Subject: New toy for next season: palm-sized folding camera drone

Hello,

We sell toys and small gadgets under our own brand, and we want a mini folding quadcopter with a Wi-Fi camera, sold in one box with its 2.4 GHz remote. It is a first drone for children and beginners, flown indoors and on calm days. We expect 200,000 sets a year. It is a cheap product, and cost decides most arguments.

Ready to fly, with its blade protection on, it should measure no more than 180 mm across the corners and 50 mm high. Folded for the pocket, with the propellers still on, it must fit a 95 mm square; the blade protection may come off first. The aircraft should weigh no more than 45 g with its battery, and the whole set no more than 180 g with all batteries in.

It runs at 3.7 V and should hover for 0.11 hours, about six and a half minutes, on a charge. The battery is charged outside the aircraft on our existing USB lead, which takes a two-pole BT2.0 plug.

Beginners hit walls. A bump at 1 m/s should not bring the blades against the wall, and a sideways knock on an open arm should not break it. The arms must stay open in flight, yet a child must be able to fold them by hand.

The remote should fit small hands, within 135 x 95 x 55 mm, and run on AAA cells. For toy safety, its battery compartment may open only with a tool, and nothing small may come loose when it does.

A toy moulder with its own board line will build it for us under contract. They accept at most one side action in any mould. Assembly is by hand, and they do not want to solder inside the aircraft.

Regards,
Product manager

---

**Getting four rotors into a pocket**

Two requirements pull against each other. Hovering on a small cell wants large propellers, and the pocket wants a 95 mm square. I start with two-blade propellers of 50 mm. Ideal hover power goes with one over the diameter, so 40 mm propellers would need 25 % more. Propellers of 60 mm would need less still, but with the motors where I want them, 47.5 mm from the middle on the diagonals, neighbouring discs would be only 7 mm apart. With 50 mm the blade tips pass the dome's rounded shoulder with about 5 mm to spare, and neighbouring discs are 17 mm apart.

A rigid frame of that size measures 117 mm square over the blades, so the arms must fold. I put upright pivots 28 mm from the middle, which leaves arms of 19.5 mm from pivot to motor. The obvious scheme folds the front arms back and the rear arms forward. But the pivots are 39.6 mm apart along each flank, and two arms take 39 mm of that, so the 9.4 mm motor pods would collide. Instead all four arms fold anticlockwise by 106 degrees, like a pinwheel: one pod ends before the nose, one behind the tail and one at each flank. All corners now share one arm, which saves a mould. The price is that the guards must come off first, because a folded guard would strike the next pivot.

**Thrust, current and the cell**

My mass estimate is 23.2 g for the body with its battery, 16 g for four arms with motors, and 3.3 g for guards and propellers: 42.5 g. Each rotor therefore carries 10.6 g. I choose bought coreless motors, 7 by 16 mm, with a 0.8 mm shaft and a 1.1 ohm winding. The propeller sits directly on the shaft, and the motor's own sleeves are the only bearings. I estimate 61 to 68 g of total thrust at 3.7 V, at least 1.4 times the weight. Full throttle needs 0.9 mN m per rotor, and the motor stalls at 2.4.

The cell holds 350 mAh and measures 28 x 18 x 12.8 mm. With one of 220 mAh the aircraft would weigh 38 g and hover on an estimated 2 A. That is 0.22 / 2 = 0.11 h, but only by emptying the cell; with a reserve for landing I would expect 5.5 minutes. At the 45 g limit hovering takes about (45 / 38)^1.5 = 1.29 times the power, so 0.11 h with that reserve needs about 220 x 6.6 / 5.5 x 1.29 = 340 mAh. The chosen cell's 30C rating allows 10.5 A, above the 5.6 A of full throttle. Four stalled rotors would draw 9 A. The cell could bear that, but the battery's own board trips at 6.5 A and would cut all power, so the controller has to ramp the motors up and stop them when one jams.

The cell lies in a box under the body and slides in from behind. Standing it on the tub's floor would lift the flight board and dome by 10.8 mm and put the dome's flank in the way of the blades. The box ends 2.8 mm above the ground. Two bridges over the cell carry the board. A sprung latch in the box's floor holds the cell, and 1.4 mm of room above it allows for swelling.

**A pivot that is also a cable duct**

The body is two ABS shells that meet 23.5 mm above the floor. Each shell carries half of every 3.4 mm pivot post, and a 1.4 x 10 screw from below draws the halves together. Four screws thus close the body and make the pivots, and they cannot clamp the hubs, because the posts meet before the hub is squeezed. The hub's sleeve is 10.8 mm long with 0.15 mm of play, so the arm can rock by just under one degree each way. The flight controller must trim that out.

A friction joint would loosen with wear, so I use a detent. A finger in the hub's wall carries a tooth that drops behind a ridge at each end of the travel. I estimate that it lets go at 60 mN m, which is 60 / 19.5 = 3 N at the pod. A child can manage that, and a stalled motor's reaction of 2.4 mN m cannot. At 3 N the beam carries 3 x 13.8 = 41 N mm at the hub, or about 3 MPa sideways, so a knock in the folding sense folds the arm before it harms the beam. A knock the other way meets the stop and gets no such relief.

The motor leads climb a duct on the pod, run inside the beam, go round the pivot in a groove of the hub and leave through a gap in the pivot's wall. Folding only winds them a little. They end in keyed plugs, so nothing is soldered inside the aircraft.

**Pieces for a moulder**

At 200,000 sets, injection moulding suits every plastic piece. The dome and arms have 0.9 mm walls and the tub 1 mm, because every gram costs flight time. The arm's wire way and motor seat both open downward, so one plain core forms them together. The lower shell needs one slide, for the battery's tunnel. The foot cover that closes each pod from below needs one too. The propellers are polypropylene, in two hands.

Each guard is one ABS piece: a clip round the foot cover, two struts and a bow. The bow's outer edge stands 34.4 mm from the motor, 9.4 mm outside the blade tips. A full ring would protect more, but it would add weight at the ends of the arms. Beside the bow, though, a child's fingers can reach the running blades, so each guard must close round its propeller after all. How it then clears the dome and comes off has to be worked out.

The flight board carries the controller, motion sensor, barometer, radio and motor transistors. The camera head looks out on the seam, and its Wi-Fi board stands on edge over a belly vent, away from the cell. Warm air leaves by five slots in the tail.

**The remote**

Two AAA cells start at 3.0 V and sag, which leaves a 3.0 V regulator no headroom, so there are three in series. One board carries two bought thumbstick units, ten key switches, the power switch and the radio. It screws into the front shell, which traps the eight buttons. The shoulder keys and the trim are trapped between the two shells. The battery door hooks in with two tabs and closes with one waisted screw that stays in the door.

**Putting it together, and taking it apart**

Motors press into the arms from below and the foot covers snap on. The foam pads, Wi-Fi board and camera go into the lower shell, and then the arms drop on their posts. The flight board takes two screws and the plugs go in from above. The upper shell and four screws close the body. Propellers, guards and battery come last, so these three can be changed without opening it. A worn motor means undoing the four pivot screws. In the remote, two leads are soldered to the battery contacts; a plug lets the halves part.

**Against the brief**

- Across the corners: 164 mm over the guards, limit 180. Met as drawn.
- Height: 43 mm at the guard's crest, limit 50. Met as drawn. The closed guards have to keep within both limits.
- Folded, blades turned along the arms: 86 mm square, limit 95. Met.
- Aircraft mass: 42.5 g estimated, limit 45. Open: closed guards may add no more than 2.5 g, and all of it is to be weighed. At 45 g the thrust at 3.7 V is only 61 / 45 = 1.36 times the weight, so climb and control must be tested at that mass.
- Set mass: the pieces add up to about 166.5 g, 42.5 for the aircraft and 124 for the remote. That is inside the 180 g limit. With 2.5 g more in the aircraft it comes to 169 g, to be weighed.
- Hover for 0.11 h, or 6.6 minutes, at 3.7 V: not shown yet. With a reserve for landing, the cell gives an estimated 5.5 x 350 / 220 / 1.29 = 6.8 minutes at 45 g, only 3 % more than needed. The hovering current has to be measured at that mass. If it is too high, the aircraft must get lighter, or its cell larger within the same 45 g. To be tested.
- Charging: the battery comes out and has the BT2.0 plug. Met.
- Wall bump at 1 m/s: missed. I estimate that the bow gives 7.6 mm/N at its crest, so it absorbs 9.4² / (2 x 7.6) = 5.8 mJ before the wall reaches the blades. That is 0.52 m/s for 42.5 g. Stouter struts would help, at a cost in mass. At the 45 g limit 1 m/s is 22.5 mJ, so the guard may give only 9.4² / (2 x 22.5) = 1.96 mm/N.
- Arms that stay open, fold by hand and survive a knock: expected in the folding sense. The detent's finger stays bent while the arm is open or folded, and ABS creeps, so its strain and the force left after storage and many folds have to be worked out. The detent's force and knocks against the stop are to be tested.
- Remote: 119 x 83 x 50 mm over trim and tilted sticks, limit 135 x 95 x 55, on AAA cells. Met.
- Compartment that needs a tool and drops nothing small: the screw is captive and the contacts are pressed into slots. The hold of the contacts is to be tested.
- One side action per mould, no soldering inside the aircraft: met.
- Cost: not costed. Sharing one arm among the four corners saves a mould.

**Open blades**

The model that follows still has the open bows. They miss what fingers and walls need, and that holds up its release.

design.py (build123d, millimetres) builds the pieces and their assembly, and ends with product, the parts list, where each made piece names the folder of its shop programs. Its other words: bodies: what moves as one, the first standing still; joins: how the copies of a body hold; joints: a tree, each at 0 in the pose drawn; stops: copies that meet at the end of a range; followers: pushed along until they touch; cables: drawn only; order: each copy with the way it comes from, and how far; show: about six seconds of the product at work; beside: lies by the product; limbs: a latch, tab or flap that bends as part of its piece; yearly: how many are made in a year; spec: the ratings, loads, sizes and flows of such a product; turn: leaves its place by turning; drives: what moves each axis; tools: tool points with their payload; balances: it walks, flies, swims or balances. Part 1 of 3:

FILE: design.py
"""Mini folding quadcopter with a Wi-Fi camera, and its 2.4 GHz remote."""

import functools
import math

from build123d import *


DRAFT = 0.7  # degrees, on all faces along a pull
CRUSH = 0.1  # each side, on the ribs of the press fits: twice what a moulded bore varies

# ---------------------------------------------------------------- aircraft: x aft, y to its right, z from the floor
MOTOR_R, PIVOT_R = 47.5, 28  # from the middle, on the diagonals
ARM_L = MOTOR_R - PIVOT_R
CORNERS = {"front left": 225, "front right": 135, "rear right": 45, "rear left": 315}
SPIN = {"front left": -1, "front right": 1, "rear right": -1, "rear left": 1}  # 1: anticlockwise from above
BLADE_ANGLE = {"front left": 110, "front right": 91, "rear right": 118, "rear left": 105}  # to the arm
FOLD = 106  # all arms fold anticlockwise

WALL, PLATE = 0.9, 1  # of dome and arms, the thinnest that ABS fills; of the tub, and of floors, roofs and ribs
BODY_A, BODY_B = 23.6, 22.2  # half length and half width at the seam
SEAM_Z, RIM_Z, TUB_Z = 23.5, 27.4, 14
FLOOR_Z = TUB_Z + PLATE
SHOULDER = [(22.6, 28.8), (21.7, 30.8), (20.1, 32.9), (17.3, 35.4), (13.5, 37.6), (10, 39.2)]  # the dome's rounded edge: half length, z
DOME_Z, SPINE_R = 38, 39  # the spine from nose to tail
FLANK, FLANK_R = [(2.5, 39.9), (13, 33.9), (24, 30.6)], 48  # the scoops on both sides of it: y and z amidships, and their lengthwise radius
TUB = [(TUB_Z, 22.3, 19.7), (17, 23.1, 21.1), (20, 23.4, 21.8), (SEAM_Z, BODY_A, BODY_B)]  # z, half length, half width
NECK_W, NECK_Z = 8.3, 30.6
NECK = [(-9, RIM_Z), (-9, NECK_Z), (-6.5, NECK_Z), (-5, 28), (-5, RIM_Z)]  # from dome to cap, along the diagonal from the pivot
GUSSET, GUSSET_Y = [(-6, 28), (-6, 29.7), (-3, 28.2), (-3, 28)], 2  # two on each neck
FAIRING = [(-3.4, -6.2), (-10, -10.9), (-11.5, -9.4), (-10, 3.1), (-3, 3.1)]  # between a barrel's closed side and the body
FAIRING_ROOM = [(-4, -5.45), (-9.7, -9.5), (-12, -7.2), (-12, -1.5), (-4, -1.5)]
TAIL_VENT, TAIL_VENT_PITCH, TAIL_VENTS = (20.4, 22, 1.3), 2.6, 5  # outlets for the warm air: from x, to x, width

BARREL_R, BARREL_BORE = 7.1, 6.1
LUG_Z, CAP_Z, CAP_TOP, CAP_RING = 16.75, 27.3, 28.3, (5.3, 6.4, 0.3)  # ring: inner and outer radius, height
POST_D, POST_Z, POST_PLAY = 3.4, 21, 0.15  # the half posts of the two shells meet at POST_Z
THRUST_R, THRUST_Z, SCREW_SEAT_Z = 2.45, 16.3, 15.3  # the collar that the hub's sleeve stands on, below the detent's tooth, so that the tooth cannot cock the hub
LUG_VENT_R, LUG_VENT_W, LUG_VENTS = 4.2, 2.2, [(-140, -50), (10, 100)]  # slots in each lug's floor: between these degrees from the beam
WIRE_GAP = 4.4  # in the barrel's wall, toward the middle
STOP_AT, STOP_FLAT = 130, 5.8  # a flat in the barrel's bore thickens the wall that stops the folded arm
SCREW_D, SCREW_PILOT, SCREW_CLEAR, SCREW_WELL = 1.4, 1.1, 1.6, 2.9
PIVOT_SCREW_L, BOARD_SCREW_L = 10, 4
DETENT_AT, DETENT_R, DETENT_H = 215, 6.35, 1  # the tooth: degrees from the beam, tip radius, height
DETENT_FLANK, DETENT_LAND, DETENT_PRELOAD = 45, 0.4, 0.4  # degrees; width of the tip; how far its flank is drawn into the ridge that holds it, more than the hub's play gives back
RIDGE_R, RIDGE_Z = 5.8, 19.4  # crest and top of the two ridges in each barrel
FINGER_W, FINGER_T, FINGER_Z, SLIT = 4.6, 1.5, 25.6, 1  # the detent's spring: width, thickness and height of its root. It frees the arm at 60 mN m, 3 N at the pod

HUB_R, HUB_Z, HUB_TOP, HUB_SEAM_Z, SLEEVE_R = 5.7, 17.05, 27.1, 20.4, 2.7
BEAM_W, BEAM_TOP, CHANNEL_W = 3.8, 24.8, 2
LEAD_D, LEAD_Z, LEAD_PINCH = 0.7, 21.6, 0.1  # the motor's leads, AWG 28, lie one over the other in two combs
BEAM_COMB_X, HUB_COMB_AT = 11, 75  # from the pivot; degrees from the beam
HUB_VENT_W, HUB_VENTS = 1.6, [(30, 50), (100, 158), (272, 330)]  # slots in the hub's roof, through which the leads are seen as the arm is set on its post
POD_R, POD_Z, POD_TOP, CAGE_R = 4.7, 14, 30.7, 4.48
POD_BORE, GRIP_Z, GRIP_L = 7.02, 24, 2  # the land that centres the motor; four ribs grip it from there up
WINDOW_Z, WINDOW_ANGLE = 26, 50
DUCT_R = 5.9  # from the motor's axis to the back of the wire duct
LEDGE_R, LEDGE_Z, LEDGE_W = 5.3, 20.5, 2.4  # under the foot cover's hook
TAB_W, TAB_IN, TAB_OUT, TAB_TOP, HOOK_R = 4.4, 5.33, 6.45, 22.5, 4.66
SEAT_Z, SEAT_TOP = 10.1, 12.6  # the groove in the foot cover in which the guard sits
SEAT_X, SEAT_Y, SEAT_CORNER = (-3.3, 3.6), 3.6, 2.8  # the neck in that groove, with two flats
FOOT_R, FOOT_H, CUP_R, CUP_Z, CUP_DUCT, CUP_BLOCK, CUP_BLOCK_W = 0.9, 3.9, 3.6, 8.4, 6.4, 5.7, 6
TONGUE_W, TONGUE_H = 2.4, 5  # two tongues of the foot cover lie flush in the pod's wall and take the guard's leverage off the hook
HOOK_PLAY, MOTOR_PLAY = 0.1, 0.1  # over the ledge; under the motor's rim
TURN_Z, STRIP_T = 9.4, 1.1  # floor of the notch in which the leads turn, and the strip under them

MOTOR_D, MOTOR_L, MOTOR_SHAFT, MOTOR_OUT, MOTOR_NOSE = 7, 16, 0.8, 7, 2.5
MOTOR_Z = POD_TOP - 1.1  # the can's front face
SHAFT_END = MOTOR_Z + MOTOR_OUT
PROP_D, PROP_HUB_D, PROP_Z, PROP_TOP, PROP_BORE, BLADE_Z = 50, 4.4, 32.4, 38, 0.76, 35.3
BLADE = [(1, 3.2, 33), (4.5, 5.4, 29), (9, 7.4, 22), (13.5, 8.7, 17), (17.5, 9, 14), (20.8, 8, 12.5), (23.2, 5.8, 11.5), (24.5, 3.4, 11), (PROP_D / 2, 1.2, 11)]  # radius, chord, pitch angle
BLADE_NOSE, BLADE_EDGE, BLADE_CROWN = 0.8, 0.4, (1.2, 0.7)

CLIP_R, CLIP_FRONT, CLIP_Z, CLIP_TOP = (5.7, 6.5), 5.45, SEAT_Z + 0.05, SEAT_TOP - 0.05  # a C that fills the groove: its radius below and above
CHEEK_L, CHEEK_H = 1.2, 1.2  # two cheeks on the clip take the foot cover's tab between them, so that the guard cannot turn
CLIP_GRIP, CLIP_BARB, CLIP_LEAD = 0.1, 0.35, 25  # each jaw is drawn so far into the neck and hooks behind it at 45 degrees; its lead-in, degrees. It pulls off at 15 N
STRUT_ANGLE, STRUT_W, STRUT_T, KNEE_R = 40, 1.6, (2.3, 1.8, 1.3), 5  # depth at root, knee and bow
STRUT = [(4.9, CLIP_TOP), (29.3, 21.9), (32.7, 39.5)]  # its upper face: radius, z
BOW_TIP, BOW_HALF, BOW_OUT, BOW_IN, BOW_END = 21.8, 27.1, 34.4, 31.3, 0.7
BOW_Z, BOW_TILT, BOW_T = 36.3, 27, 0.9

BOX_FRONT, BOX_REAR, BOX_W, BOX_Z = -17.7, 16.8, 25.6, 2.8  # the battery box under the tub
CELL_L, CELL_W, CELL_T, CELL_GUARD, CELL_EDGE = 28, 18, 12.8, 2.5, 2  # flight battery, its protection board, and the radius of its edges at latch and foam
CELL_X, CELL_SWELL, CELL_PLAY = 14.5, 1.4, 0.4  # the cell's rear end; room over it and at each side
BAY_FRONT, BAY_Z, BAY_DRAFT, TUNNEL_W, TUNNEL_Z = BOX_FRONT + PLATE + 0.12, 4.2, 0.55, 21.6, 19.8
CELL_FOAM, FRONT_FOAM_T, REAR_FOAM_T = (3.4, 8), 2.2, 2.7  # a pad under each bridge, squeezed by a third, holds the cell down and gives as it swells
LATCH_X, LATCH_ROOT, LATCH_LEG, LATCH_WINDOW, LATCH_BARB = CELL_X - 0.35, 6, 3.2, 12, 0.8
BRIDGE_T = 3.8  # over the tub's floor the tunnel is two bridges, which carry the flight board
FLOOR_VENT = (-15.5, 2, 9.2, 11.3)  # beside the cell: x and y, from and to
LENS_D, CAMERA_W, CAMERA_X, CAMERA_L = 4.8, 6, -22, 4.4
TAPE_L, TAPE_W, TAPE_T, TAPE_SQUEEZE, FOAM_CORNER = 3.6, 5, 1, 0.3, 1  # on top of the camera
WIFI_L, WIFI_W, WIFI_T, WIFI_Y, WIFI_Z = 20, 14, 1, -15.6, 15.5  # the Wi-Fi module stands on edge over the left belly vent, away from the cell
BOARD_Z, BOARD_T, BOARD_CORNER = 25, 0.8, 1
WIRE_HOLE, LEAD_HOLE, LEG_HOLE = 0.8, 1, 1.3  # in the boards
FLIGHT_OUTLINE = [(-15, 10.5), (-13.5, 12), (15, 12), (19.8, 8.2)]  # its right half
MOUNT_X, MOUNT_Y, PEG_D = 11.8, 8.8, 1.4
BOARD_SCREWS = [(-MOUNT_X, MOUNT_Y), (MOUNT_X, -MOUNT_Y)]
BOARD_PEGS = [(-MOUNT_X, -MOUNT_Y), (MOUNT_X, MOUNT_Y)]
SOCKET_X, SOCKET_Y = 6.2, 8.7  # middles of the motor and camera sockets
MOTOR_SOCKETS = {c: (math.copysign(SOCKET_X, math.cos(math.radians(a))), math.copysign(SOCKET_Y, math.sin(math.radians(a)))) for c, a in CORNERS.items()}
CAMERA_SOCKET, BATTERY_SOCKET, POWER_SWITCH = (0, -SOCKET_Y), (16.6, 6), (18.55, -3.4)  # the battery's socket is flush with the tail, and all of the plug's grip stands out
BAROMETER, RADIO_AERIAL, FOAM_W, FOAM_T = (0, 8.2), (-13.2, -3.6), 6, 3
NAV_LAMP_Y, BELLY_VENT_Y, BELLY_VENT_L, BELLY_VENT_W = 10.9, 15.4, 17, 4.8  # two lamps under the board shine through the vents
LOCATOR_X = 5.5  # ribs that centre the upper shell in the lower
EZMATE = dict(pitch=1.2, side=1.5, back=2, front=2.5, high=1.55)  # Molex Pico-EZmate 78171: the plug is pressed in from above
BT2 = dict(pitch=2, side=1.95, back=1.35, front=6.25, high=4.8, pin=1, hole=1.1, out=5)  # BT2.0 battery connector, side entry
PH = dict(pitch=2, side=1.95, back=1.35, front=6.25, high=4.8, pin=0.5, hole=0.75, out=2.3)  # JST PH, side entry
SMALL_SWITCH = dict(long=8.5, wide=3.7, high=3.5, turn=90, lever=(2, 1.5, 4), travel=2, pitch=2.5, pin=0.6, hole=0.9)
LARGE_SWITCH = dict(long=12.7, wide=6.9, high=8, turn=0, lever=(4, 3, 4), travel=4, pitch=4.7, pin=1.2, hole=1.5)

# ---------------------------------------------------------------- remote: x right, y away from the user, z from its seam
PAD_WALL, PAD_FACE, PAD_BACK, LIP_H, LIP_AT = 1.8, 11, -21.5, 1.3, 0.9
PAD_OUTLINE = [(0, 34), (9, 33.2), (14.8, 31.4), (21, 32.7), (27.5, 33.1), (34, 31.8), (39.5, 29.5), (44, 25.2), (48.5, 17), (53, 6.3), (56.3, -5), (58.4, -14),
               (59.7, -24.7), (59, -33.7), (56.2, -42), (52.5, -46.1), (48.3, -47.3), (42.5, -45), (35.5, -39.5), (29.5, -35.4), (22, -33.7), (11, -33.1), (0, -33)]
PAD_PLATEAU = [(0, 26.5), (8.3, 26), (14.4, 25.2), (20.3, 25.3), (26, 25), (31, 24), (35, 22.3), (38, 19.2), (41.5, 13), (45, 4), (47, -5), (48, -12.5),
               (48.7, -20), (48.8, -25.5), (48.2, -29.3), (47, -31), (45.3, -31.4), (42, -30.3), (36.5, -27.7), (30.5, -25.6), (22, -24.6), (11, -24.3), (0, -24.2)]  # where face and back turn flat
PAD_ROUND = [(0, 0), (0.025, 0.62), (0.3, 0.985), (1, 1)]  # Bezier from outline to plateau: share of the way, share of the height
GRIP_LINE = [(61, -11.2), (55.5, -11.8), (50.5, -14.3), (46.5, -20), (42.5, -29.5), (38.5, -36.5), (33, -41)]
BROW_LINE = [(0, 9.6), (5, 10.8), (11.5, 18.3), (19, 26), (29.5, 35)]
GROOVE_W, GROOVE_DEEP = 0.7, 0.5
STICK_X, STICK_Z, STICK_SWING, DOME_R, DOME_RIM = 33, 3.5, 25, 14, 3.5
MOUND = [(12.8, 14.3), (17.6, 11.4), (18.4, 10.3), (18.7, 5)]  # round each stick: radius, z
STICK_WINDOW, STICK_WINDOW_R = 21, 7.5
THUMB_D, THUMB_TOP, THUMB_SKIRT, THUMB_SEAT, THUMB_SPIGOT, THUMB_RIBS = 16.5, 24, 20.4, 18.5, 4.8, 18  # heights from the gimbal's centre
STEM_D, STEM_FLATS, STEM_TOP, GIMBAL_W, GIMBAL_TOP, YOKE_D, YOKE_L = 4, 3, 11.5, 14, 3, 6, 10
GIMBAL_LEGS = [(s * 6.3, t * 5) for s in (-1, 1) for t in (-1, 1)]
GIMBAL_PINS = [(k * 2.5, -8.7) for k in (-1, 0, 1)] + [(8.7, k * 2.5) for k in (-1, 0, 1)]
BUTTONS = [(s * x, y) for x, y in ((8.8, 5.2), (8.8, -5.5), (13.6, -14.8), (21.7, -21.8)) for s in (-1, 1)]
BUTTON_D, BUTTON_TOP, BUTTON_FLANGE, BUTTON_PLAY = 6.3, 13, 7.8, 0.3
KEY_FREE = 0.4  # so that no key or button leans on its switch
TACT_W, TACT_H, TACT_BODY, TACT_PLUNGER, TACT_TRAVEL = 6, 9.5, 3.5, 3.5, 0.25
LAMP, LAMP_D = (0, -8.1), 3
EMBLEM, EMBLEM_R = (0, 18.4), (4.8, 7.2)
PLINTH, PLINTH_Z, LOBE_R = [(0, -14.6), (18.7, -24.7), (13, -27.6)], 11.7, 4.7
SLIDER_GAP, SLIDER_SPARE = 0.3, 0.4  # under the slider; beyond each end of its travel
SLIDER_Y, SLIDER_L, SLIDER_W, SLIDER_Z, SLIDER_KNOB, SLIDER_STEM = -23, 16.4, 6.8, 10.5, 4, (6.3, 5.3)
KNOB_RIBS, KNOB_PITCH = 4, 0.9  # across the slider's knob
KEY_AT, KEY_ANGLE, KEY_W, KEY_BULGE = (30.8, 31.2), 11, 17.8, 1.6  # shoulder keys: middle of the chord, its slant, length, rise
TRIM_Y, TRIM_W, TRIM_BULGE = 33.2, 19, 1
KEY_H, KEY_PROUD, KEY_BACK, KEY_EAR, KEY_EAR_T, KEY_PLAY = 5.6, 1, -4, 1.3, 1.2, 0.15
SIDE_TACT_REACH, SIDE_TACT_AXIS, SIDE_TACT_FACE = 5.85, 4, 2.6  # PTS645 right angle, behind each shoulder key: from its pins and from the board
SIDE_TACT_PINS, SIDE_TACT_LEGS = [(2.25, 0), (-2.25, 0)], [(3.5, -2.49), (-3.5, -2.49)]
PAD_BOARD_Z, PAD_BOARD_T = -3.5, 1.6  # its upper face
PAD_BOARD = [(9.5, 26), (9.5, 17.8), (20.5, 17.8), (23, 27.3), (36.5, 24.7), (46, 6), (46, -14), (36.5, -25.5), (27, -28.3)]  # its right half
PAD_BOARD_SCREWS = [(s * x, y) for x, y in ((16, 13.5), (33, -21.5)) for s in (-1, 1)]
PAD_SCREWS = [(s * x, y) for x, y in ((15, 23), (48, -32)) for s in (-1, 1)]
PAD_SCREW_D, PAD_PILOT, PAD_SCREW_CLEAR, PAD_BOSS_D, PAD_SCREW_SEAT, PAD_SCREW_L = 2.2, 1.75, 2.4, 4.8, -2, 8
BUZZER, PAD_AERIAL, CELL_SOCKET = (-3.5, 21), (6.8, 23.5), (35.5, 14.5)
CELL_LEAD_D, CELL_LEAD_Z, CELL_COMBS = 0.9, -14.5, [(-32, -20), (32, -20), (32, -4)]  # combs in the rear shell keep the cells' leads off lip and bosses
SOUND_HOLE, SOUND_PITCH = 2, 3.4
AAA_D, AAA_L, AAA_PITCH, AAA_Y, AAA_Z = 10.3, 44.3, 11.1, -4, -14.7  # IEC R03
AAA_ROWS = [AAA_Y + k * AAA_PITCH for k in (-1, 0, 1)]
WELL_X, WELL_Z, WELL_WALL, CONTACT_SLOT = 25.6, -9.4, 1.3, 1.2  # the cells' compartment
WELL_Y = (AAA_Y - 1.5 * AAA_PITCH, AAA_Y + 1.5 * AAA_PITCH)
CONTACT_W, CONTACT_H, CONTACT_T, CONTACT_PIP = 9.6, 10.4, 0.4, 1.6
CONTACT_RIB_Y, CONTACT_RIB_Z, CONTACT_CRUSH = 2, -17.5, 0.2  # two crush ribs behind each contact press its barbs onto the partitions: from the rows' edges, where they begin, how far they narrow it
CONTACT_X = WELL_X - CONTACT_T - 0.05  # the plates' faces, with the barbs on the drafted partitions
DOOR_X, DOOR_Y, DOOR_T, DOOR_SCREW, DOOR_TAB_X, DOOR_TAB_W = 27.1, (-22.3, 19.2), 1.5, (0, 16), 12, 6
DOOR_SCREW_D, DOOR_SCREW_L, DOOR_SCREW_HEAD, DOOR_SCREW_WAIST = 2.2, 7.5, 4.2, (1.5, 3)  # countersunk; waist: diameter, and depth from the head
DOOR_HOLE, DOOR_COLLAR_D, DOOR_COLLAR_H = 1.9, 3.6, 0.7  # the thread is driven through this hole once, and the screw then stays with the door

AIRCRAFT = Rot(0, 0, 45)
REMOTE = Pos(13, -143, -PAD_BACK)  # it lies on its back before the aircraft
LEAN = math.tan(math.radians(DRAFT))


# ================================================================ features used by several pieces
def polar(r, degrees):
    return r * math.cos(math.radians(degrees)), r * math.sin(math.radians(degrees))


def turned(*profile):
    """A profile of (radius, z) revolved about z."""
    with BuildPart() as part:
        with BuildSketch(Plane.XZ) as section:
            with BuildLine():
                Polyline(*profile, close=True)
            make_face()
        revolve(section.sketch, Axis.Z)
    return part.part


def pin(r, z0, z1, draft=DRAFT):
    """A round boss or hole of radius r at z0, which narrows toward z1."""
    return turned((0, z0), (r, z0), (r - abs(z1 - z0) * math.tan(math.radians(draft)), z1), (0, z1))


def pad(outline, z0, z1, draft=DRAFT):
    """An outline (corners or a sketch) at z0, extruded to z1 and narrowing on the way."""
    if isinstance(outline, list):
        area = sum(a[0] * b[1] - a[1] * b[0] for a, b in zip(outline, outline[1:] + outline[:1]))
        face = Face(Wire.make_polygon([(x, y, 0) for x, y in (outline if area > 0 else outline[::-1])]))
    else:
        face = outline.faces()[0]
    if face.normal_at().Z * (z1 - z0) < 0:
        face = -face
    with BuildPart() as part:
        extrude(Pos(0, 0, z0) * face, abs(z1 - z0), taper=draft)
    return part.part


def block(x0, x1, y0, y1, z0, z1, draft=DRAFT):
    return pad([(x0, y0), (x1, y0), (x1, y1), (x0, y1)], z0, z1, draft)


def rounded(x0, x1, y0, y1, r, z0, z1, draft=DRAFT):
    with BuildSketch() as plan:
        with Locations(((x0 + x1) / 2, (y0 + y1) / 2)):
            RectangleRounded(x1 - x0, y1 - y0, r)
    return pad(plan.sketch, z0, z1, draft)


def across(profile, width):
    """A profile of (x, z), extruded to that width about y = 0."""
    return Solid.extrude(Face(Wire.make_polygon([(x, -width / 2, z) for x, z in profile])), (0, width, 0))


def arc_slots(r, width, spans, z0, z1):
    """Round-ended slots along a circle, each between two angles."""
    slots = []
    for start, end in spans:
        with BuildLine() as middle:
            CenterArc((0, 0), r, start, end - start)
        with BuildSketch() as plan:
            SlotArc(middle.edge(), width)
        slots.append(pad(plan.sketch, z0, z1, 2))
    return slots


def crush_rib(face, mouth, end, crush=CRUSH):
    """A sharp rib in the wall of a socket, whose guest has its face at x = face. It rises from the mouth's side."""
    lead = mouth + math.copysign(0.8, end - mouth)
    rows = ((mouth, face + 0.1), (lead, face - crush), (end, face - crush))
    return Solid.make_loft([Wire.make_polygon([(face + 0.35, -0.5, z), (face + 0.35, 0.5, z), (tip, 0, z)]) for z, tip in rows], ruled=True)


def comb(width, root, mouth, floor, lead_d):
    """A rib across y = 0 from z = root to mouth, with a funnel and a slit down to z = floor that pinches leads of that diameter."""
    half, way = (lead_d - LEAD_PINCH) / 2, math.copysign(1, mouth - root)
    slit = [(half, floor), (half + 0.02, mouth - way * 0.5), (half + 0.35, mouth), (half + 0.35, mouth + way)]
    thick = PLATE / 2 + abs(mouth - root) * LEAN
    with BuildPart() as rib:
        add(block(-width / 2, width / 2, -thick, thick, root, mouth))
        add(across(both_sides(slit), 4), mode=Mode.SUBTRACT)
    return rib.part


def inset(points, by, closed=False):
    """The points of a curve, moved to its left."""
    moved, n = [], len(points)
    for k, (x, y) in enumerate(points):
        before, after = (points[k - 1], points[(k + 1) % n]) if closed else (points[max(k - 1, 0)], points[min(k + 1, n - 1)])
        way = (Vector(*after) - Vector(*before)).normalized()
        moved.append((x - by * way.Y, y + by * way.X))
    return moved


def both_sides(half):
    """A right half, from the centre line round to it again, and its mirror image."""
    return half + [(-x, y) for x, y in half[::-1] if x]


def corner(name):
    """At a pivot, with x along the open arm."""
    return Rot(0, 0, CORNERS[name]) * Pos(PIVOT_R, 0, 0)


PIVOTS = [corner(name) for name in CORNERS]
ARM_LAY = Rot(0, 0, 180 - DETENT_AT)  # an arm lies in its mould with the detent finger toward -x


# ================================================================ aircraft
@functools.cache
def canopy(wall=0.0):
    """The dome's outer body, or the room that lies so far inside it."""
    def oval(half_length, z):
        with BuildSketch(Plane.XY.offset(z)) as plan:
            Ellipse(half_length, half_length - BODY_A + BODY_B)
        return plan.sketch

    skirt = wall * PLATE / WALL
    shoulder, rim = inset(SHOULDER, wall), (BODY_A - skirt - 0.1, RIM_Z - wall / 3)
    bead = [] if wall else [(BODY_A - 0.35, RIM_Z + 0.8)]
    with BuildPart() as part:
        loft([oval(*row) for row in shoulder])
        with BuildSketch(Plane.XZ):
            with Locations((0, DOME_Z)):
                Rectangle(2 * BODY_A + 2, 20)
            with Locations((0, DOME_Z - SPINE_R)):
                Circle(SPINE_R - skirt, mode=Mode.SUBTRACT)
        extrude(amount=BODY_A, both=True, mode=Mode.SUBTRACT)
        for side in (-1, 1):
            scoop = [(side * y, z) for y, z in inset(FLANK, -wall)]
            with BuildSketch(Plane.YZ) as section:
                with BuildLine():
                    ThreePointArc(*scoop)
                    Polyline(scoop[2], (scoop[2][0], DOME_Z + 8), (scoop[0][0], DOME_Z + 8), scoop[0])
                make_face()
            axis = Axis((0, 0, DOME_Z - FLANK_R), (0, 1, 0))
            revolve(section.sketch.rotate(axis, -40), axis, 80, mode=Mode.SUBTRACT)
        loft([oval(*row) for row in ((BODY_A - skirt, SEAM_Z - wall), rim, *bead, shoulder[0])], ruled=True)
    return part.part


@functools.cache
def tub(wall=0.0):
    """The lower shell's outer body, or the room inside it."""
    with BuildPart() as part:
        for z, a, b in TUB:
            with BuildSketch(Plane.XY.offset(z)):
                Ellipse(a - wall, b - wall)
        loft()
        if wall:
            split(bisect_by=Plane.XY.offset(TUB_Z + wall))
        else:
            fillet(part.edges().group_by(Axis.Z)[0], 0.8)
    return part.part


def swing(z0, z1, reach=9):
    """The gap in a barrel's wall through which the beam swings. Its two sides are the arm's stops."""
    half = BEAM_W / 2 - (HUB_Z - POD_Z) * LEAN + abs(z1 - z0) * LEAN + 0.01
    side = Vector(*polar(half, FOLD + 90))
    heel, toe = Vector(-half / math.tan(math.radians(FOLD / 2)), -half), side + Vector(*polar(reach, FOLD))
    return pad([(heel.X, heel.Y), (reach, -half), (reach, reach), (toe.X, reach), (toe.X, toe.Y)], z0, z1)


FLANK_RUN = 1 / math.tan(math.radians(DETENT_FLANK))


def tooth_plan(more=0.0):
    """The detent's tooth, on the +x side of the pivot."""
    land, foot, tip = DETENT_LAND / 2 + more, HUB_R - 0.2, DETENT_R + more
    wide = land + (tip - foot) * FLANK_RUN
    return [(foot, -wide), (tip, -land), (tip, land), (foot, wide)]


def ridge(side):
    """What the tooth must climb to leave its seat toward that side: steep toward the seat, gentle behind, and with a lead-in on top."""
    foot = DETENT_LAND / 2 - DETENT_PRELOAD
    crest = foot + (DETENT_R - RIDGE_R) * FLANK_RUN
    back = DETENT_R + 0.2
    outline = [(back, foot - 0.2 * FLANK_RUN), (RIDGE_R - 0.04, crest), (RIDGE_R - 0.06, crest + 0.4), (BARREL_BORE - 0.3, crest + 1.3), (back, crest + 1.3)]
    with BuildPart() as part:
        add(pad([(x, side * y) for x, y in outline], FLOOR_Z - 0.1, RIDGE_Z, 0.5))
        add(turned((0, RIDGE_Z - 1), (RIDGE_R - 0.1, RIDGE_Z - 1), (DETENT_R, RIDGE_Z + 0.1), (0, RIDGE_Z + 0.1)), mode=Mode.SUBTRACT)
    return part.part


def hub_room(upper):
    """What the hub and its wires need inside a barrel of the upper or lower shell."""
    with BuildPart() as room:
        if upper:
            add(pin(BARREL_BORE + 0.01, SEAM_Z - 1, CAP_Z))
            add(swing(SEAM_Z - 1, CAP_Z))
            add(block(-BARREL_R - 1.5, 0, -WIRE_GAP / 2, WIRE_GAP / 2, SEAM_Z - 1, CAP_Z))
        else:
            add(turned((0, FLOOR_Z), (BARREL_BORE - 0.1, FLOOR_Z), (BARREL_BORE + 0.01, SEAM_Z + 1), (0, SEAM_Z + 1)))
            with PolarLocations(0, 2, DETENT_AT, 2 * FOLD):  # the tooth's two seats
                add(pad(tooth_plan(0.15), SEAM_Z + 1, HUB_Z - 0.5, 0.55))
            add(Rot(0, 0, STOP_AT) * block(STOP_FLAT, BARREL_R, -3, 3, FLOOR_Z, SEAM_Z + 1), mode=Mode.SUBTRACT)
            add(swing(SEAM_Z + 1, LUG_Z))
            add(block(-BARREL_R - 1.5, 0, -WIRE_GAP / 2, WIRE_GAP / 2, SEAM_Z + 1, FLOOR_Z))
    return room.part


def fairing_room(upper):
    return pad(FAIRING_ROOM, SEAM_Z - 1, RIM_Z - PLATE) if upper else pad(FAIRING_ROOM, SEAM_Z + 1, FLOOR_Z)


def ports(z0):
    """The openings on the seam, for the lens, the battery's socket and the power switch, drafted from z0."""
    plug, lever = BT2["pitch"] / 2 + BT2["side"] + 0.3, (SMALL_SWITCH["lever"][0] + SMALL_SWITCH["travel"] + 1) / 2
    lens = Solid.make_cylinder(LENS_D / 2 + 0.12, 4, Plane((-BODY_A - 1.5, 0, SEAM_Z), z_dir=(1, 0, 0)))
    ends = (BOARD_Z + 0.2, BOARD_Z - 0.8) if z0 < SEAM_Z else (BOARD_Z - BT2["high"] - 0.15, BOARD_Z - SMALL_SWITCH["wide"] + 0.6)
    return [lens, *(block(19, BODY_A + 2, y - half, y + half, z0, z1) for (_, y), half, z1 in zip((BATTERY_SOCKET, POWER_SWITCH), (plug, lever), ends))]


CAMERA_MIDDLE, CAMERA_TOP = CAMERA_X + CAMERA_L / 2, SEAM_Z + CAMERA_W / 2
LOCATORS = [Rot(0, 0, turn) * Pos(x, 0, 0) for turn in (0, 180) for x in (-LOCATOR_X, LOCATOR_X)]


def saddle(guest, seat, end):
    """A rib across y = 0 that hangs from the dome, with a notch for a guest of that width whose top is at z = seat."""
    half, thick = guest / 2 + 0.03, PLATE / 2 + 0.05 + (DOME_Z - 4 - end) * LEAN
    with BuildPart() as rib:
        add(block(-half - 2 * thick + 0.1, half + 2 * thick - 0.1, -thick, thick, DOME_Z - 4, end))
        add(across(both_sides([(half, seat), (half + 0.02, end + 0.4), (half + 0.35, end)]), 2), mode=Mode.SUBTRACT)
    return rib.part


@functools.cache
def make_upper_shell():
    inner, outer, high = CAP_RING
    vent_from, vent_to, vent_w = TAIL_VENT
    with BuildPart() as shell:
        add(canopy())
        with Locations(*PIVOTS):
            add(turned((0, SEAM_Z), (BARREL_R, SEAM_Z), (BARREL_R - 0.06, CAP_TOP - 0.4), (outer + 0.2, CAP_TOP), (outer, CAP_TOP + high), (inner + 0.2, CAP_TOP + high), (inner, CAP_TOP),
                       (0.7, CAP_TOP), (0, CAP_TOP - 0.15)))  # pivot cap, with its raised ring and a dimple
            add(across(NECK, NECK_W))
            with GridLocations(1, 2 * GUSSET_Y, 1, 2):
                add(across(GUSSET, PLATE))
            add(pad(FAIRING, SEAM_Z, RIM_Z))
        with BuildPart(mode=Mode.SUBTRACT):
            add(canopy(WALL))
            with Locations(*PIVOTS):
                add(fairing_room(True))
                add(pin(BARREL_R + 0.1, SEAM_Z - 2, NECK_Z, -DRAFT), mode=Mode.SUBTRACT)
        with Locations(*PIVOTS):
            add(hub_room(True), mode=Mode.SUBTRACT)
            add(pin(POST_D / 2 + (CAP_Z - POST_Z) * LEAN, CAP_Z + 0.1, POST_Z))
            add(pin(SCREW_PILOT / 2, POST_Z, CAP_Z - 0.2, 0), mode=Mode.SUBTRACT)
        add(ports(SEAM_Z - 1), mode=Mode.SUBTRACT)
        with GridLocations(1, TAIL_VENT_PITCH, 1, TAIL_VENTS):
            add(block(vent_from, vent_to, -vent_w / 2, vent_w / 2, DOME_Z - 4, RIM_Z + 0.8, 0), mode=Mode.SUBTRACT)
        with BuildPart():  # ribs that centre it in the lower shell, and saddles over the camera and the Wi-Fi module
            with Locations(*LOCATORS):
                add(block(-0.6, 0.6, BODY_B - 3, BODY_B - 1, NECK_Z, SEAM_Z))
            with Locations(Pos(CAMERA_MIDDLE, 0, 0) * Rot(0, 0, 90)):
                add(saddle(CAMERA_W, CAMERA_TOP + TAPE_T - TAPE_SQUEEZE, SEAM_Z + 0.5))
            with Locations(Pos(0, WIFI_Y, 0) * Rot(0, 0, 90)):
                add(saddle(WIFI_T + 0.1, WIFI_Z + WIFI_W + 0.1, WIFI_Z + WIFI_W - 1))
            add(canopy(WALL / 2), mode=Mode.INTERSECT)
            with Locations(*LOCATORS):
                add(block(-0.5, 0.5, BODY_B - 2.9, BODY_B - 1.8, SEAM_Z, SEAM_Z - 1.2, 3))
    return shell.part


def bay_draft(x):
    return (x - BAY_FRONT) * math.tan(math.radians(BAY_DRAFT))


BAY_TOP = BAY_Z + CELL_T + CELL_SWELL
BARB_Z = BAY_Z - bay_draft(LATCH_X) + LATCH_BARB


def bay(rear=BODY_A + 2):
    """The battery's tunnel, which widens toward the tail for its slide."""
    def section(x):
        more = bay_draft(x)
        wide, narrow, step = BOX_W / 2 - bay_draft(BOX_REAR) - PLATE - 0.18 + more, CELL_W / 2 + CELL_PLAY + more, TUB_Z - 0.3 + more
        half = [(wide, BAY_Z - more), (wide, step), (narrow, step), (narrow, BAY_TOP + more)]
        return Wire.make_polygon([(x, y, z) for y, z in both_sides(half)])
    return Solid.make_loft([section(BAY_FRONT), section(rear)], ruled=True)


def latch_window():
    """Runs the whole way to the barb. A thumb in it slides the battery out, and finds room ahead of the cell to push on its edge."""
    return block(BAY_FRONT, LATCH_X, -LATCH_WINDOW / 2, LATCH_WINDOW / 2, BOX_Z - 0.5, BARB_Z, 0)


@functools.cache
def make_lower_shell():
    camera_back, slot = CAMERA_X + CAMERA_L + 0.03, WIFI_T / 2 + 0.06
    with BuildPart() as shell:
        add(tub())
        with Locations(*PIVOTS):
            add(turned((0, TUB_Z), (BARREL_R - 0.6, TUB_Z), (BARREL_R - 0.1, TUB_Z + 0.6), (BARREL_R, SEAM_Z), (0, SEAM_Z)))
            add(pad(FAIRING, SEAM_Z, TUB_Z))
        with BuildSketch(mode=Mode.PRIVATE) as box:  # its sides follow the tunnel's draft
            narrow = BOX_W / 2 - bay_draft(BOX_REAR)
            Polygon((BOX_FRONT, -narrow), (BOX_REAR, -BOX_W / 2), (BOX_REAR, BOX_W / 2), (BOX_FRONT, narrow), align=None)
            fillet(box.vertices().group_by(Axis.X)[0], 1.5)
        add(pad(box.sketch, TUB_Z + 0.5, BOX_Z))
        with BuildPart(mode=Mode.SUBTRACT):
            add(tub(PLATE))
            with Locations(*PIVOTS):
                add(fairing_room(False))
            with Locations(*PIVOTS):
                add(pin(BARREL_R + 0.25, TUB_Z, SEAM_Z + 1), mode=Mode.SUBTRACT)
            with GridLocations(2 * MOUNT_X, 1, 2, 1):
                add(block(-BRIDGE_T / 2, BRIDGE_T / 2, -TUNNEL_W / 2, TUNNEL_W / 2, TUB_Z, TUNNEL_Z), mode=Mode.SUBTRACT)
            for side in (-1, 1):  # two rails with a back stop for the camera, and two guides for the Wi-Fi module
                rail = (side * (CAMERA_W / 2 - 1.5), side * (CAMERA_W / 2 - 0.15))
                add(block(-BODY_A, BAY_FRONT + 0.2, *rail, TUB_Z, SEAM_Z - CAMERA_W / 2), mode=Mode.SUBTRACT)
                add(block(camera_back - 0.05, camera_back + 1.3, *rail, TUB_Z, SEAM_Z - 1), mode=Mode.SUBTRACT)
                add(block(side * (WIFI_L / 2 - 1), side * (WIFI_L / 2 + 1.15), WIFI_Y - slot - PLATE - 0.2, WIFI_Y + slot + PLATE + 0.2, TUB_Z, WIFI_Z + 4), mode=Mode.SUBTRACT)
            add(block(-WIFI_L / 2 - 0.08, WIFI_L / 2 + 0.08, WIFI_Y - slot - 0.05, WIFI_Y + slot + 0.05, WIFI_Z + 4.5, WIFI_Z))
        with Locations((0, WIFI_Y, 0)), PolarLocations(0, 2):
            add(crush_rib(WIFI_L / 2, WIFI_Z + 4, WIFI_Z))
        with Locations(*PIVOTS):
            add(hub_room(False), mode=Mode.SUBTRACT)
            for turn, side in ((DETENT_AT, 1), (DETENT_AT + FOLD, -1)):
                with Locations(Rot(0, 0, turn)):
                    add(ridge(side))
            add(pin(THRUST_R, TUB_Z + 0.5, THRUST_Z))
            add(turned((0, THRUST_Z), (POST_D / 2 + 0.05, THRUST_Z), (POST_D / 2, POST_Z - 0.3), (POST_D / 2 - 0.2, POST_Z), (0, POST_Z)))
            add(pin(SCREW_WELL / 2, TUB_Z, SCREW_SEAT_Z), mode=Mode.SUBTRACT)
            add(pin(SCREW_CLEAR / 2 + 0.06, TUB_Z, POST_Z), mode=Mode.SUBTRACT)
            add(arc_slots(LUG_VENT_R, LUG_VENT_W, LUG_VENTS, TUB_Z, FLOOR_Z), mode=Mode.SUBTRACT)
        with Locations(*BOARD_SCREWS):
            add(pin(1.55, TUNNEL_Z - 0.2, BOARD_Z))
            add(pin(SCREW_PILOT / 2 + 0.02, BOARD_Z, TUNNEL_Z + 0.4, 0.55), mode=Mode.SUBTRACT)
        with Locations(*BOARD_PEGS):
            add(pin(1.1, TUNNEL_Z - 0.2, BOARD_Z))
            add(turned((0, BOARD_Z), (PEG_D / 2, BOARD_Z), (PEG_D / 2, BOARD_Z + BOARD_T), (PEG_D / 2 - 0.3, BOARD_Z + BOARD_T + 0.5), (0, BOARD_Z + BOARD_T + 0.5)))
        add(ports(SEAM_Z + 1), mode=Mode.SUBTRACT)
        add(bay(), mode=Mode.SUBTRACT)
        with BuildSketch(Plane.XY.offset(TUB_Z)):
            with GridLocations(1, 2 * BELLY_VENT_Y, 1, 2):
                SlotOverall(BELLY_VENT_L, BELLY_VENT_W)
        extrude(amount=PLATE, mode=Mode.SUBTRACT)
        # The battery's latch: a bar on two legs of the floor. The cell's round edge presses its barb aside at a push of about 3 N
        add(across([(LATCH_X, BOX_Z + 0.3), (LATCH_X, BARB_Z), (LATCH_X + 0.7, BARB_Z - 0.01), (BOX_REAR - 0.2, BARB_Z - LATCH_BARB - 0.1), (BOX_REAR - 0.2, BOX_Z + 0.3)], LATCH_WINDOW))
        add(latch_window(), mode=Mode.SUBTRACT)
        for side in (-1, 1):
            add(block(LATCH_ROOT, BOX_REAR + 1, side * (LATCH_WINDOW / 2 + LATCH_LEG), side * (BOX_W / 2 - 1.35), BOX_Z - 0.5, BAY_Z + 0.1, 0), mode=Mode.SUBTRACT)
            add(block(*FLOOR_VENT[:2], *(side * y for y in FLOOR_VENT[2:]), BOX_Z - 0.5, BAY_Z + 0.1, 0), mode=Mode.SUBTRACT)
            add(block(BAY_FRONT - 0.1, CELL_X - CELL_L - 0.15, side * (LATCH_WINDOW / 2 + 0.2), side * (LATCH_WINDOW / 2 + 0.2 + PLATE), BAY_Z - 0.2, BAY_Z + 3, 0))  # the cell's front stops
    return shell.part


def under_beam():
    return across([(-HUB_R - 30, POD_Z - 1), (ARM_L - DUCT_R + 0.02, POD_Z - 1), (ARM_L - DUCT_R - 0.1, HUB_Z), (-HUB_R - 30, HUB_Z)], 60)


LANE_R = (SLEEVE_R + HUB_R - WALL) / 2  # the middle of the ring groove in the hub


def arm_rooms():
    """All that is hollow in an arm, open downward: the wire's way, the motor's seat and the slits beside the detent finger."""
    ceiling, inside, seat = HUB_TOP - PLATE, HUB_R - WALL - 0.05, POD_BORE / 2
    with BuildPart() as rooms:
        add(turned((0, HUB_Z - 1), (inside + 0.03, HUB_Z - 1), (inside - 0.18, ceiling), (SLEEVE_R + 0.11, ceiling), (SLEEVE_R, THRUST_Z + 0.03), (0, THRUST_Z + 0.03)))
        with BuildPart(mode=Mode.SUBTRACT):  # the finger thickens toward its root, which is tied to the sleeve
            add(turned((inside, HUB_Z), (HUB_R - 0.17 - FINGER_T, FINGER_Z), (SLEEVE_R, FINGER_Z), (SLEEVE_R, HUB_TOP), (HUB_R, HUB_TOP), (HUB_R, HUB_Z)))
            with Locations(Rot(0, 0, DETENT_AT)):
                add(block(0, HUB_R, -FINGER_W / 2 - 0.1, FINGER_W / 2 + 0.1, HUB_Z, HUB_TOP, 0), mode=Mode.INTERSECT)
        with Locations(Rot(0, 0, DETENT_AT)):
            for side in (-1, 1):
                add(block(SLEEVE_R - 0.2, HUB_R + 0.4, side * (FINGER_W / 2 - 0.1), side * (FINGER_W / 2 + SLIT + 0.1), HUB_Z - 1, FINGER_Z))
        add(block(inside - 0.7, ARM_L, -CHANNEL_W / 2, CHANNEL_W / 2, POD_Z - 0.5, BEAM_TOP - PLATE, 0.7))
        with Locations((ARM_L, 0, 0)):
            wide = POD_R - WALL
            add(turned((0, POD_Z - 0.5), (wide, POD_Z - 0.5), (wide - 0.1, GRIP_Z - 0.8), (seat, GRIP_Z), (seat, GRIP_Z + GRIP_L), (seat - 0.034, MOTOR_Z), (0, MOTOR_Z)))
            add(block(-TONGUE_W / 2 - 0.06, TONGUE_W / 2 + 0.06, -POD_R - 0.5, POD_R + 0.5, POD_Z - 0.5, POD_Z + TONGUE_H + 0.2))
    return rooms.part


@functools.cache
def make_arm():
    bore, step = (POST_D + POST_PLAY) / 2, HUB_R - 0.035
    with BuildPart() as arm:
        add(block(0, ARM_L, -BEAM_W / 2, BEAM_W / 2, POD_Z, BEAM_TOP))
        fillet(arm.edges().filter_by(Axis.X).group_by(Axis.Z)[-1], 0.7)
        add(under_beam(), mode=Mode.SUBTRACT)
        add(turned((0, HUB_Z), (HUB_R, HUB_Z), (step, HUB_SEAM_Z), (step - 0.08, HUB_SEAM_Z + 0.05), (step - 0.15, HUB_TOP), (0, HUB_TOP)))
        add(pin(SLEEVE_R + 0.1, HUB_Z, THRUST_Z))  # the sleeve's foot
        with Locations((ARM_L, 0, 0)):
            add(turned((0, POD_Z), (POD_R, POD_Z), (POD_R - 0.1, BEAM_TOP + 0.1), (CAGE_R, BEAM_TOP + 0.2), (CAGE_R - 0.05, POD_TOP - 0.9), (CAGE_R - 0.6, POD_TOP), (0, POD_TOP)))
            add(block(0, LEDGE_R, -LEDGE_W / 2, LEDGE_W / 2, POD_Z, LEDGE_Z))
            add(pin(MOTOR_NOSE / 2 + 0.35, POD_TOP, MOTOR_Z - 1), mode=Mode.SUBTRACT)
            with PolarLocations(0, 4, 45):  # windows between the four fingers of the cage
                edge, out = POD_BORE / 2 - 0.1, POD_R + 2
                add(pad([polar(edge, -WINDOW_ANGLE / 2), polar(out, -WINDOW_ANGLE / 2), polar(out, WINDOW_ANGLE / 2), polar(edge, WINDOW_ANGLE / 2)], POD_TOP + 0.1, WINDOW_Z, 2), mode=Mode.SUBTRACT)
        add(arm_rooms(), mode=Mode.SUBTRACT)
        with Locations((ARM_L, 0, 0)), PolarLocations(0, 4):  # under the fingers, and up to the cage's roof, so that the core draws past them
            add(crush_rib(MOTOR_D / 2, GRIP_Z, MOTOR_Z + 0.1))
        with Locations(Pos(BEAM_COMB_X, 0, 0) * Rot(0, 0, 90)):
            add(comb(CHANNEL_W + 0.4, BEAM_TOP - PLATE + 0.1, LEAD_Z - 1.5, LEAD_Z + 1, LEAD_D))
        add(arc_slots(LANE_R - 0.05, HUB_VENT_W, HUB_VENTS, HUB_TOP, HUB_TOP - PLATE), mode=Mode.SUBTRACT)
        with Locations(Rot(0, 0, HUB_COMB_AT) * Pos(LANE_R, 0, 0)):
            add(comb(HUB_R - SLEEVE_R - 0.3, HUB_TOP - PLATE + 0.1, LEAD_Z - 1.5, LEAD_Z + 1, LEAD_D))
        add(turned((0, THRUST_Z), (bore + 0.3, THRUST_Z), (bore + 0.05, THRUST_Z + 0.3), (bore, POST_Z), (bore + 0.08, HUB_TOP - 0.3), (bore + 0.4, HUB_TOP), (0, HUB_TOP)), mode=Mode.SUBTRACT)
        with Locations(Rot(0, 0, DETENT_AT)):
            add(pad(tooth_plan(), HUB_Z, HUB_Z + DETENT_H, 0))
    with BuildPart() as laid:
        with Locations(ARM_LAY):
            add(arm.part)
    return laid.part


def foot_room(top=POD_Z + TONGUE_H):
    """The hollow of the foot cover with the seat of the motor's rim, and the notch through which the leads reach the duct."""
    back, r, rim, motor_end = PLATE - DUCT_R, SEAT_Y - WALL, MOTOR_D / 2 + 0.03, MOTOR_Z - MOTOR_L - MOTOR_PLAY
    with BuildPart() as room:
        add(turned((0, FOOT_H + 1), (0.6, FOOT_H + 1.1), (r - 0.05, CUP_Z + 0.2), (r, motor_end), (rim, motor_end), (rim + (top - motor_end) * 0.01, top + 0.1), (0, top + 0.1)))
        add(across([(0, TURN_Z), (back + 0.6, TURN_Z), (back + 0.05, TURN_Z + 0.7), (back, POD_Z), (back, top + 0.1), (0, top + 0.1)], CHANNEL_W - 0.2))
    return room.part


@functools.cache
def make_foot_cover():
    end, floor, (rear, front) = BEAM_COMB_X - 1 - ARM_L, HUB_Z + 0.05, SEAT_X
    with BuildPart() as cover:
        with BuildSketch(Plane.XZ):
            with BuildLine():
                RadiusArc((0, 0), (FOOT_R, FOOT_R), -FOOT_R)
                Line((FOOT_R, FOOT_R), (FOOT_R, FOOT_H))
                ThreePointArc((FOOT_R, FOOT_H), (2.5, 5.9), (CUP_R, CUP_Z))
                Polyline((CUP_R, CUP_Z), (POD_R - 0.1, SEAT_Z - 0.7), (POD_R, SEAT_Z), (0, SEAT_Z), (0, 0))
            make_face()
        revolve(axis=Axis.Z)
        with BuildSketch(Plane.XY.offset(SEAT_Z)) as neck:
            with Locations((rear, 0)):
                Rectangle(front - rear, 2 * SEAT_Y, align=(Align.MIN, Align.CENTER))
            fillet(neck.vertices().group_by(Axis.X)[-1], SEAT_CORNER)
            chamfer(neck.vertices().group_by(Axis.X)[0], CLIP_BARB + CLIP_GRIP)
        extrude(amount=SEAT_TOP - SEAT_Z)
        add(pin(POD_R, SEAT_TOP, POD_Z, 0))
        add(across([(-3, CUP_Z), (0.6 - CUP_DUCT, CUP_Z), (-CUP_DUCT, CUP_Z + 0.7), (-CUP_DUCT, SEAT_TOP - 0.5), (-DUCT_R, SEAT_TOP), (-DUCT_R, POD_Z), (-3, POD_Z)], BEAM_W))  # foot of the duct
        add(across([(1.5, CUP_Z), (CUP_BLOCK - 0.3, CUP_Z), (CUP_BLOCK, CUP_Z + 0.4), (CUP_BLOCK, SEAT_Z), (1.5, SEAT_Z)], CUP_BLOCK_W))  # the shelf under the guard's yoke
        add(across([(-DUCT_R, POD_Z), (PLATE - DUCT_R, POD_Z), (PLATE - DUCT_R, floor + 0.4), (0.4 - DUCT_R, floor + STRIP_T), (end, floor + STRIP_T), (end, floor), (-DUCT_R, floor)],
                   CHANNEL_W - 0.2))  # the strip that shuts the duct, and the channel as far as the comb
        add(across([(front, SEAT_TOP), (TAB_OUT, SEAT_TOP), (TAB_OUT, TAB_TOP - 0.7), (TAB_OUT - 0.3, TAB_TOP), (TAB_IN + 0.1, TAB_TOP), (HOOK_R, LEDGE_Z + 0.8), (HOOK_R, LEDGE_Z + HOOK_PLAY),
                    (TAB_IN, LEDGE_Z + HOOK_PLAY), (TAB_IN, SEAT_TOP + 1), (front, SEAT_TOP + 1)], TAB_W))  # the tab with its hook
        with BuildPart():
            add(block(-TONGUE_W / 2, TONGUE_W / 2, -POD_R - 1, POD_R + 1, POD_Z, POD_Z + TONGUE_H))
            chamfer(edges().filter_by(Axis.Y).group_by(Axis.Z)[-1], 0.4)
            add(pin(POD_R, POD_Z, POD_Z + TONGUE_H + 1, 0.55), mode=Mode.INTERSECT)
        add(foot_room(), mode=Mode.SUBTRACT)
    return cover.part


BOW_PLANE = Plane((BOW_TIP, 0, BOW_Z), x_dir=(math.cos(math.radians(BOW_TILT)), 0, math.sin(math.radians(BOW_TILT))), z_dir=(-math.sin(math.radians(BOW_TILT)), 0, math.cos(math.radians(BOW_TILT))))

def bow_plan(more=0.0):
    """The bow from above: a crescent with round tips."""
    with BuildSketch() as plan:
        with BuildLine():
            tip = Vector(*polar(BOW_END + more, 45))
            out, inn, end = Vector(BOW_TIP, BOW_HALF) + tip, Vector(BOW_TIP, BOW_HALF) - tip, Vector(BOW_TIP - tip.X, BOW_HALF + tip.Y)
            ThreePointArc((out.X, -out.Y), (BOW_OUT + more, 0), out)
            ThreePointArc((inn.X, -inn.Y), (BOW_IN - more, 0), inn)
            ThreePointArc(out, end, inn)
            ThreePointArc((out.X, -out.Y), (end.X, -end.Y), (inn.X, -inn.Y))
        make_face()
    return plan.sketch


def strut_line():
    with BuildLine(Plane.XZ) as line:
        FilletPolyline(*STRUT, radius=KNEE_R)
    return line.wire()


@functools.cache
def make_guard():
    rear, front = SEAT_X
    jaw, barb = SEAT_Y - CLIP_GRIP, SEAT_Y - CLIP_GRIP - CLIP_BARB
    with BuildPart() as strut:
        path = strut_line()
        for share, depth in zip((0, 0.6, 1), STRUT_T):
            with BuildSketch(Plane(path @ share, x_dir=(0, 1, 0), z_dir=path % share)) as section:
                Trapezoid(STRUT_W, depth, 86, align=(Align.CENTER, Align.MIN), rotation=180)
                fillet(section.vertices().group_by(Axis.Y)[0], 0.55)
        sweep(path=path, multisection=True)
    with BuildPart() as guard:
        add(pad(bow_plan(), BOW_Z - 5, BOW_Z + 10, 0))
        split(bisect_by=BOW_PLANE.offset(-BOW_T))
        with Locations(Rot(0, 0, -STRUT_ANGLE), Rot(0, 0, STRUT_ANGLE)):
            add(strut.part)
        split(bisect_by=BOW_PLANE, keep=Keep.BOTTOM)
        for radius, z in zip(CLIP_R, (CLIP_Z, CLIP_TOP)):
            with BuildSketch(Plane.XY.offset(z)):
                with Locations((CLIP_FRONT - radius, 0)):
                    Circle(radius)
        loft()
        for side in (-1, 1):
            add(block(CLIP_FRONT - CHEEK_L, CLIP_FRONT, side * (TAB_W / 2 + 0.05), side * (TAB_W / 2 + 1.05), CLIP_TOP - 1, CLIP_TOP + CHEEK_H, 0))
        with BuildSketch(Plane.XY.offset(CLIP_Z)) as mouth:
            crest, lead = rear - 0.2, 1
            tip = (crest - lead, barb + lead * math.tan(math.radians(CLIP_LEAD)))
            half = [(front + 0.03, SEAT_Y + 0.05), (rear + CLIP_BARB + CLIP_GRIP, jaw), (rear + CLIP_GRIP, barb), (crest, barb), tip, (tip[0], CLIP_R[1]), (-2 * CLIP_R[1], CLIP_R[1])]
            Polygon(*half, *[(x, -y) for x, y in half[::-1]], align=None)
            fillet(mouth.vertices().group_by(Axis.X)[-1], SEAT_CORNER)
        extrude(amount=CLIP_TOP - CLIP_Z + 0.5, mode=Mode.SUBTRACT)
    return guard.part


def blade_height(radius_row, y, spin):
    """The height of the chord line: the leading edge is the higher one."""
    return BLADE_Z + spin * y * math.tan(math.radians(radius_row[2]))


def propeller(spin):
    up, (root, tip) = Vector(0, 1), BLADE_CROWN
    with BuildPart() as blade:
        for row in BLADE:
            radius, half = row[0], row[1] / 2
            nose, heel, tail = (Vector(y, blade_height(row, y, spin)) for y in (spin * half, -0.6 * spin * half, -spin * half))
            crown = root + (tip - root) * radius / (PROP_D / 2)
            with BuildSketch(Plane.YZ.offset(radius)):
                with BuildLine():
                    back = Bezier(nose, nose + up * BLADE_NOSE, heel + up * crown, tail + up * BLADE_EDGE / 2)
                    belly = Bezier(nose, nose - up * BLADE_NOSE / 2, heel - up * BLADE_EDGE / 2, tail - up * BLADE_EDGE / 2)
                    Line(back @ 1, belly @ 1)
                make_face()
        loft()
    with BuildPart() as prop:
        with Locations((0, 0, PROP_Z)):
            Cylinder(PROP_HUB_D / 2, PROP_TOP - PROP_Z, align=(Align.CENTER, Align.CENTER, Align.MIN), rotation=(0, 0, 90))
        fillet(prop.edges().group_by(Axis.Z)[-1], 0.8)
        with PolarLocations(0, 2):
            add(blade.part)
        add(turned((0, PROP_Z), (PROP_BORE / 2 + 0.3, PROP_Z), (PROP_BORE / 2, PROP_Z + 0.3), (PROP_BORE / 2, SHAFT_END), (0, SHAFT_END)), mode=Mode.SUBTRACT)  # its floor stops it on the shaft
        add(turned((0, PROP_TOP - 0.35), (0.4, PROP_TOP - 0.35), (0.6, PROP_TOP), (0, PROP_TOP)), mode=Mode.SUBTRACT)
    return prop.part


def make_propeller_cw():
    return propeller(-1)


def make_propeller_ccw():
    return propeller(1)


def make_motor_can():
    with BuildPart() as can:
        with Locations((0, 0, -MOTOR_L / 2)):
            Cylinder(MOTOR_D / 2, MOTOR_L)
        fillet(can.edges().group_by(Axis.Z)[-1], 0.4)
        with Locations((0, 0, 0.2)):
            Cylinder(MOTOR_NOSE / 2, 0.6)  # front sleeve bearing
        with Locations((0, 0, -MOTOR_L)):
            Cylinder(MOTOR_D / 2 - 0.5, 0.8, mode=Mode.SUBTRACT)  # the brush cap lies inside the rim
        with Locations((0, 0, 0.5)):
            Hole(MOTOR_SHAFT / 2 + 0.03, MOTOR_L - 1.5)
    return can.part


def make_motor_shaft():
    with BuildPart() as shaft:
        with Locations((0, 0, MOTOR_OUT)):
            Cylinder(MOTOR_SHAFT / 2, MOTOR_OUT + MOTOR_L - 3, align=(Align.CENTER, Align.CENTER, Align.MAX))
        chamfer(shaft.edges().group_by(Axis.Z)[-1], 0.1)
    return shaft.part


def pin_row(kind, poles):
    return [((k - (poles - 1) / 2) * kind["pitch"], 0) for k in range(poles)]


def plug_nose(kind, poles, grip=0.0):
    """The part of a plug that enters its socket, with the rib that keys it."""
    half, front, high = (poles - 1) * kind["pitch"] / 2 + kind["side"], kind["front"], kind["high"]
    return [block(0.45 - half - grip, half - 0.45 + grip, 1.2, front, 0.45 - grip, high - 0.45 + grip, 0), block(-0.5, 0.5, 2.2, front, 1, high, 0)]


def socket(kind, poles):
    """Side entry: the pin row at the origin, the mouth toward +y."""
    half = (poles - 1) * kind["pitch"] / 2 + kind["side"]
    with BuildPart() as part:
        add(block(-half, half, -kind["back"], kind["front"], 0, kind["high"], 0))
        add(plug_nose(kind, poles), mode=Mode.SUBTRACT)
        with Locations(*[(x, y, -0.9) for x, y in pin_row(kind, poles)]):
            Cylinder(kind["pin"] / 2, 2.2)
    return part.part


def plug(kind, poles):
    half = (poles - 1) * kind["pitch"] / 2 + kind["side"]
    with BuildPart() as part:
        add(plug_nose(kind, poles, grip=0.015))
        back, high = kind["front"] + kind["out"], kind["high"]
        add(block(0.1 - half, half - 0.1, kind["front"], back, 0.5, high - 0.5, 0))
        add(block(0.1 - half, half - 0.1, back - 0.8, back, 0.1, high - 0.1, 0))  # the rim that the fingers pull on
    return part.part


def flat_plug(poles, grip=0.0):
    """Pico-EZmate: it lies in its socket, keyed by its nose, and the leads leave toward +y."""
    half, back, front, high = (poles - 1) * EZMATE["pitch"] / 2 + EZMATE["side"], EZMATE["back"], EZMATE["front"], EZMATE["high"]
    with BuildPart() as part:
        add(block(0.5 - half - grip, half - 0.5 + grip, 0.6 - back - grip, front - 0.6 + grip, 0.35, high, 0))
        add(block(1 - half, half - 1, 0, front, 0.35, high, 0))
    return part.part


def flat_socket(poles):
    half = (poles - 1) * EZMATE["pitch"] / 2 + EZMATE["side"]
    with BuildPart() as part:
        add(block(-half, half, -EZMATE["back"], EZMATE["front"], 0, EZMATE["high"] - 0.15, 0))
        add(flat_plug(poles), mode=Mode.SUBTRACT)
    return part.part


def make_motor_socket():
    return flat_socket(2)


def make_motor_plug():
    return flat_plug(2, grip=0.015)


def make_camera_socket():
    return flat_socket(3)


def make_camera_plug():
    return flat_plug(3, grip=0.015)


def make_cell_socket():
    return socket(PH, 2)


def make_cell_plug():
    return plug(PH, 2)


def make_battery_socket():
    return socket(BT2, 2)


def make_battery_plug():
    return plug(BT2, 2)


def switch_frame(kind):
    return Location((0, 0, (kind["wide"] if kind["turn"] else kind["high"]) / 2), (kind["turn"], 0, 0))


def slide_switch(kind):
    with BuildPart() as body:
        with Locations(switch_frame(kind)):
            Box(kind["long"] - 0.4, kind["wide"] - 0.4, kind["high"])  # base
            with Locations((0, 0, 0.4)):
                Box(kind["long"], kind["wide"], kind["high"] - 0.8)  # steel frame folded round it
            with Locations((0, 0, kind["high"] / 2)):
                Box(kind["lever"][0] + kind["travel"] + 0.06, kind["lever"][1] + 0.2, 2, mode=Mode.SUBTRACT)
        with Locations(*[(x, y, -0.8) for x, y in pin_row(kind, 3)]):
            Box(kind["pin"], 0.4, 3)
    return body.part


def switch_lever(kind):
    """At the -x end of its travel."""
    long, wide, out = kind["lever"]
    with BuildPart() as lever:
        with Locations(switch_frame(kind) * Pos(-kind["travel"] / 2, 0, kind["high"] / 2 - 0.95)):
            Box(long, wide, out + 0.95, align=(Align.CENTER, Align.CENTER, Align.MIN))
    return lever.part


def make_power_switch():
    return slide_switch(SMALL_SWITCH)


def make_power_switch_lever():
    return switch_lever(SMALL_SWITCH)


def on_flight_board(at, turn=0, under=False):
    return Pos(*at, BOARD_Z + BOARD_T * (not under)) * Rot(0, 0, turn) * Rot(0, 180 * under, 0)


MOTOR_SOCKET_AT = {c: on_flight_board(at, 0 if at[1] > 0 else 180) for c, at in MOTOR_SOCKETS.items()}
CAMERA_SOCKET_AT = on_flight_board(CAMERA_SOCKET, 180)
BATTERY_SOCKET_AT = on_flight_board(BATTERY_SOCKET, -90, under=True)
POWER_SWITCH_AT = on_flight_board(POWER_SWITCH, 90, under=True)


def spots(place, points):
    """Where points of a placed part lie, in plan."""
    return [tuple((place * Pos(*p)).position)[:2] for p in points]
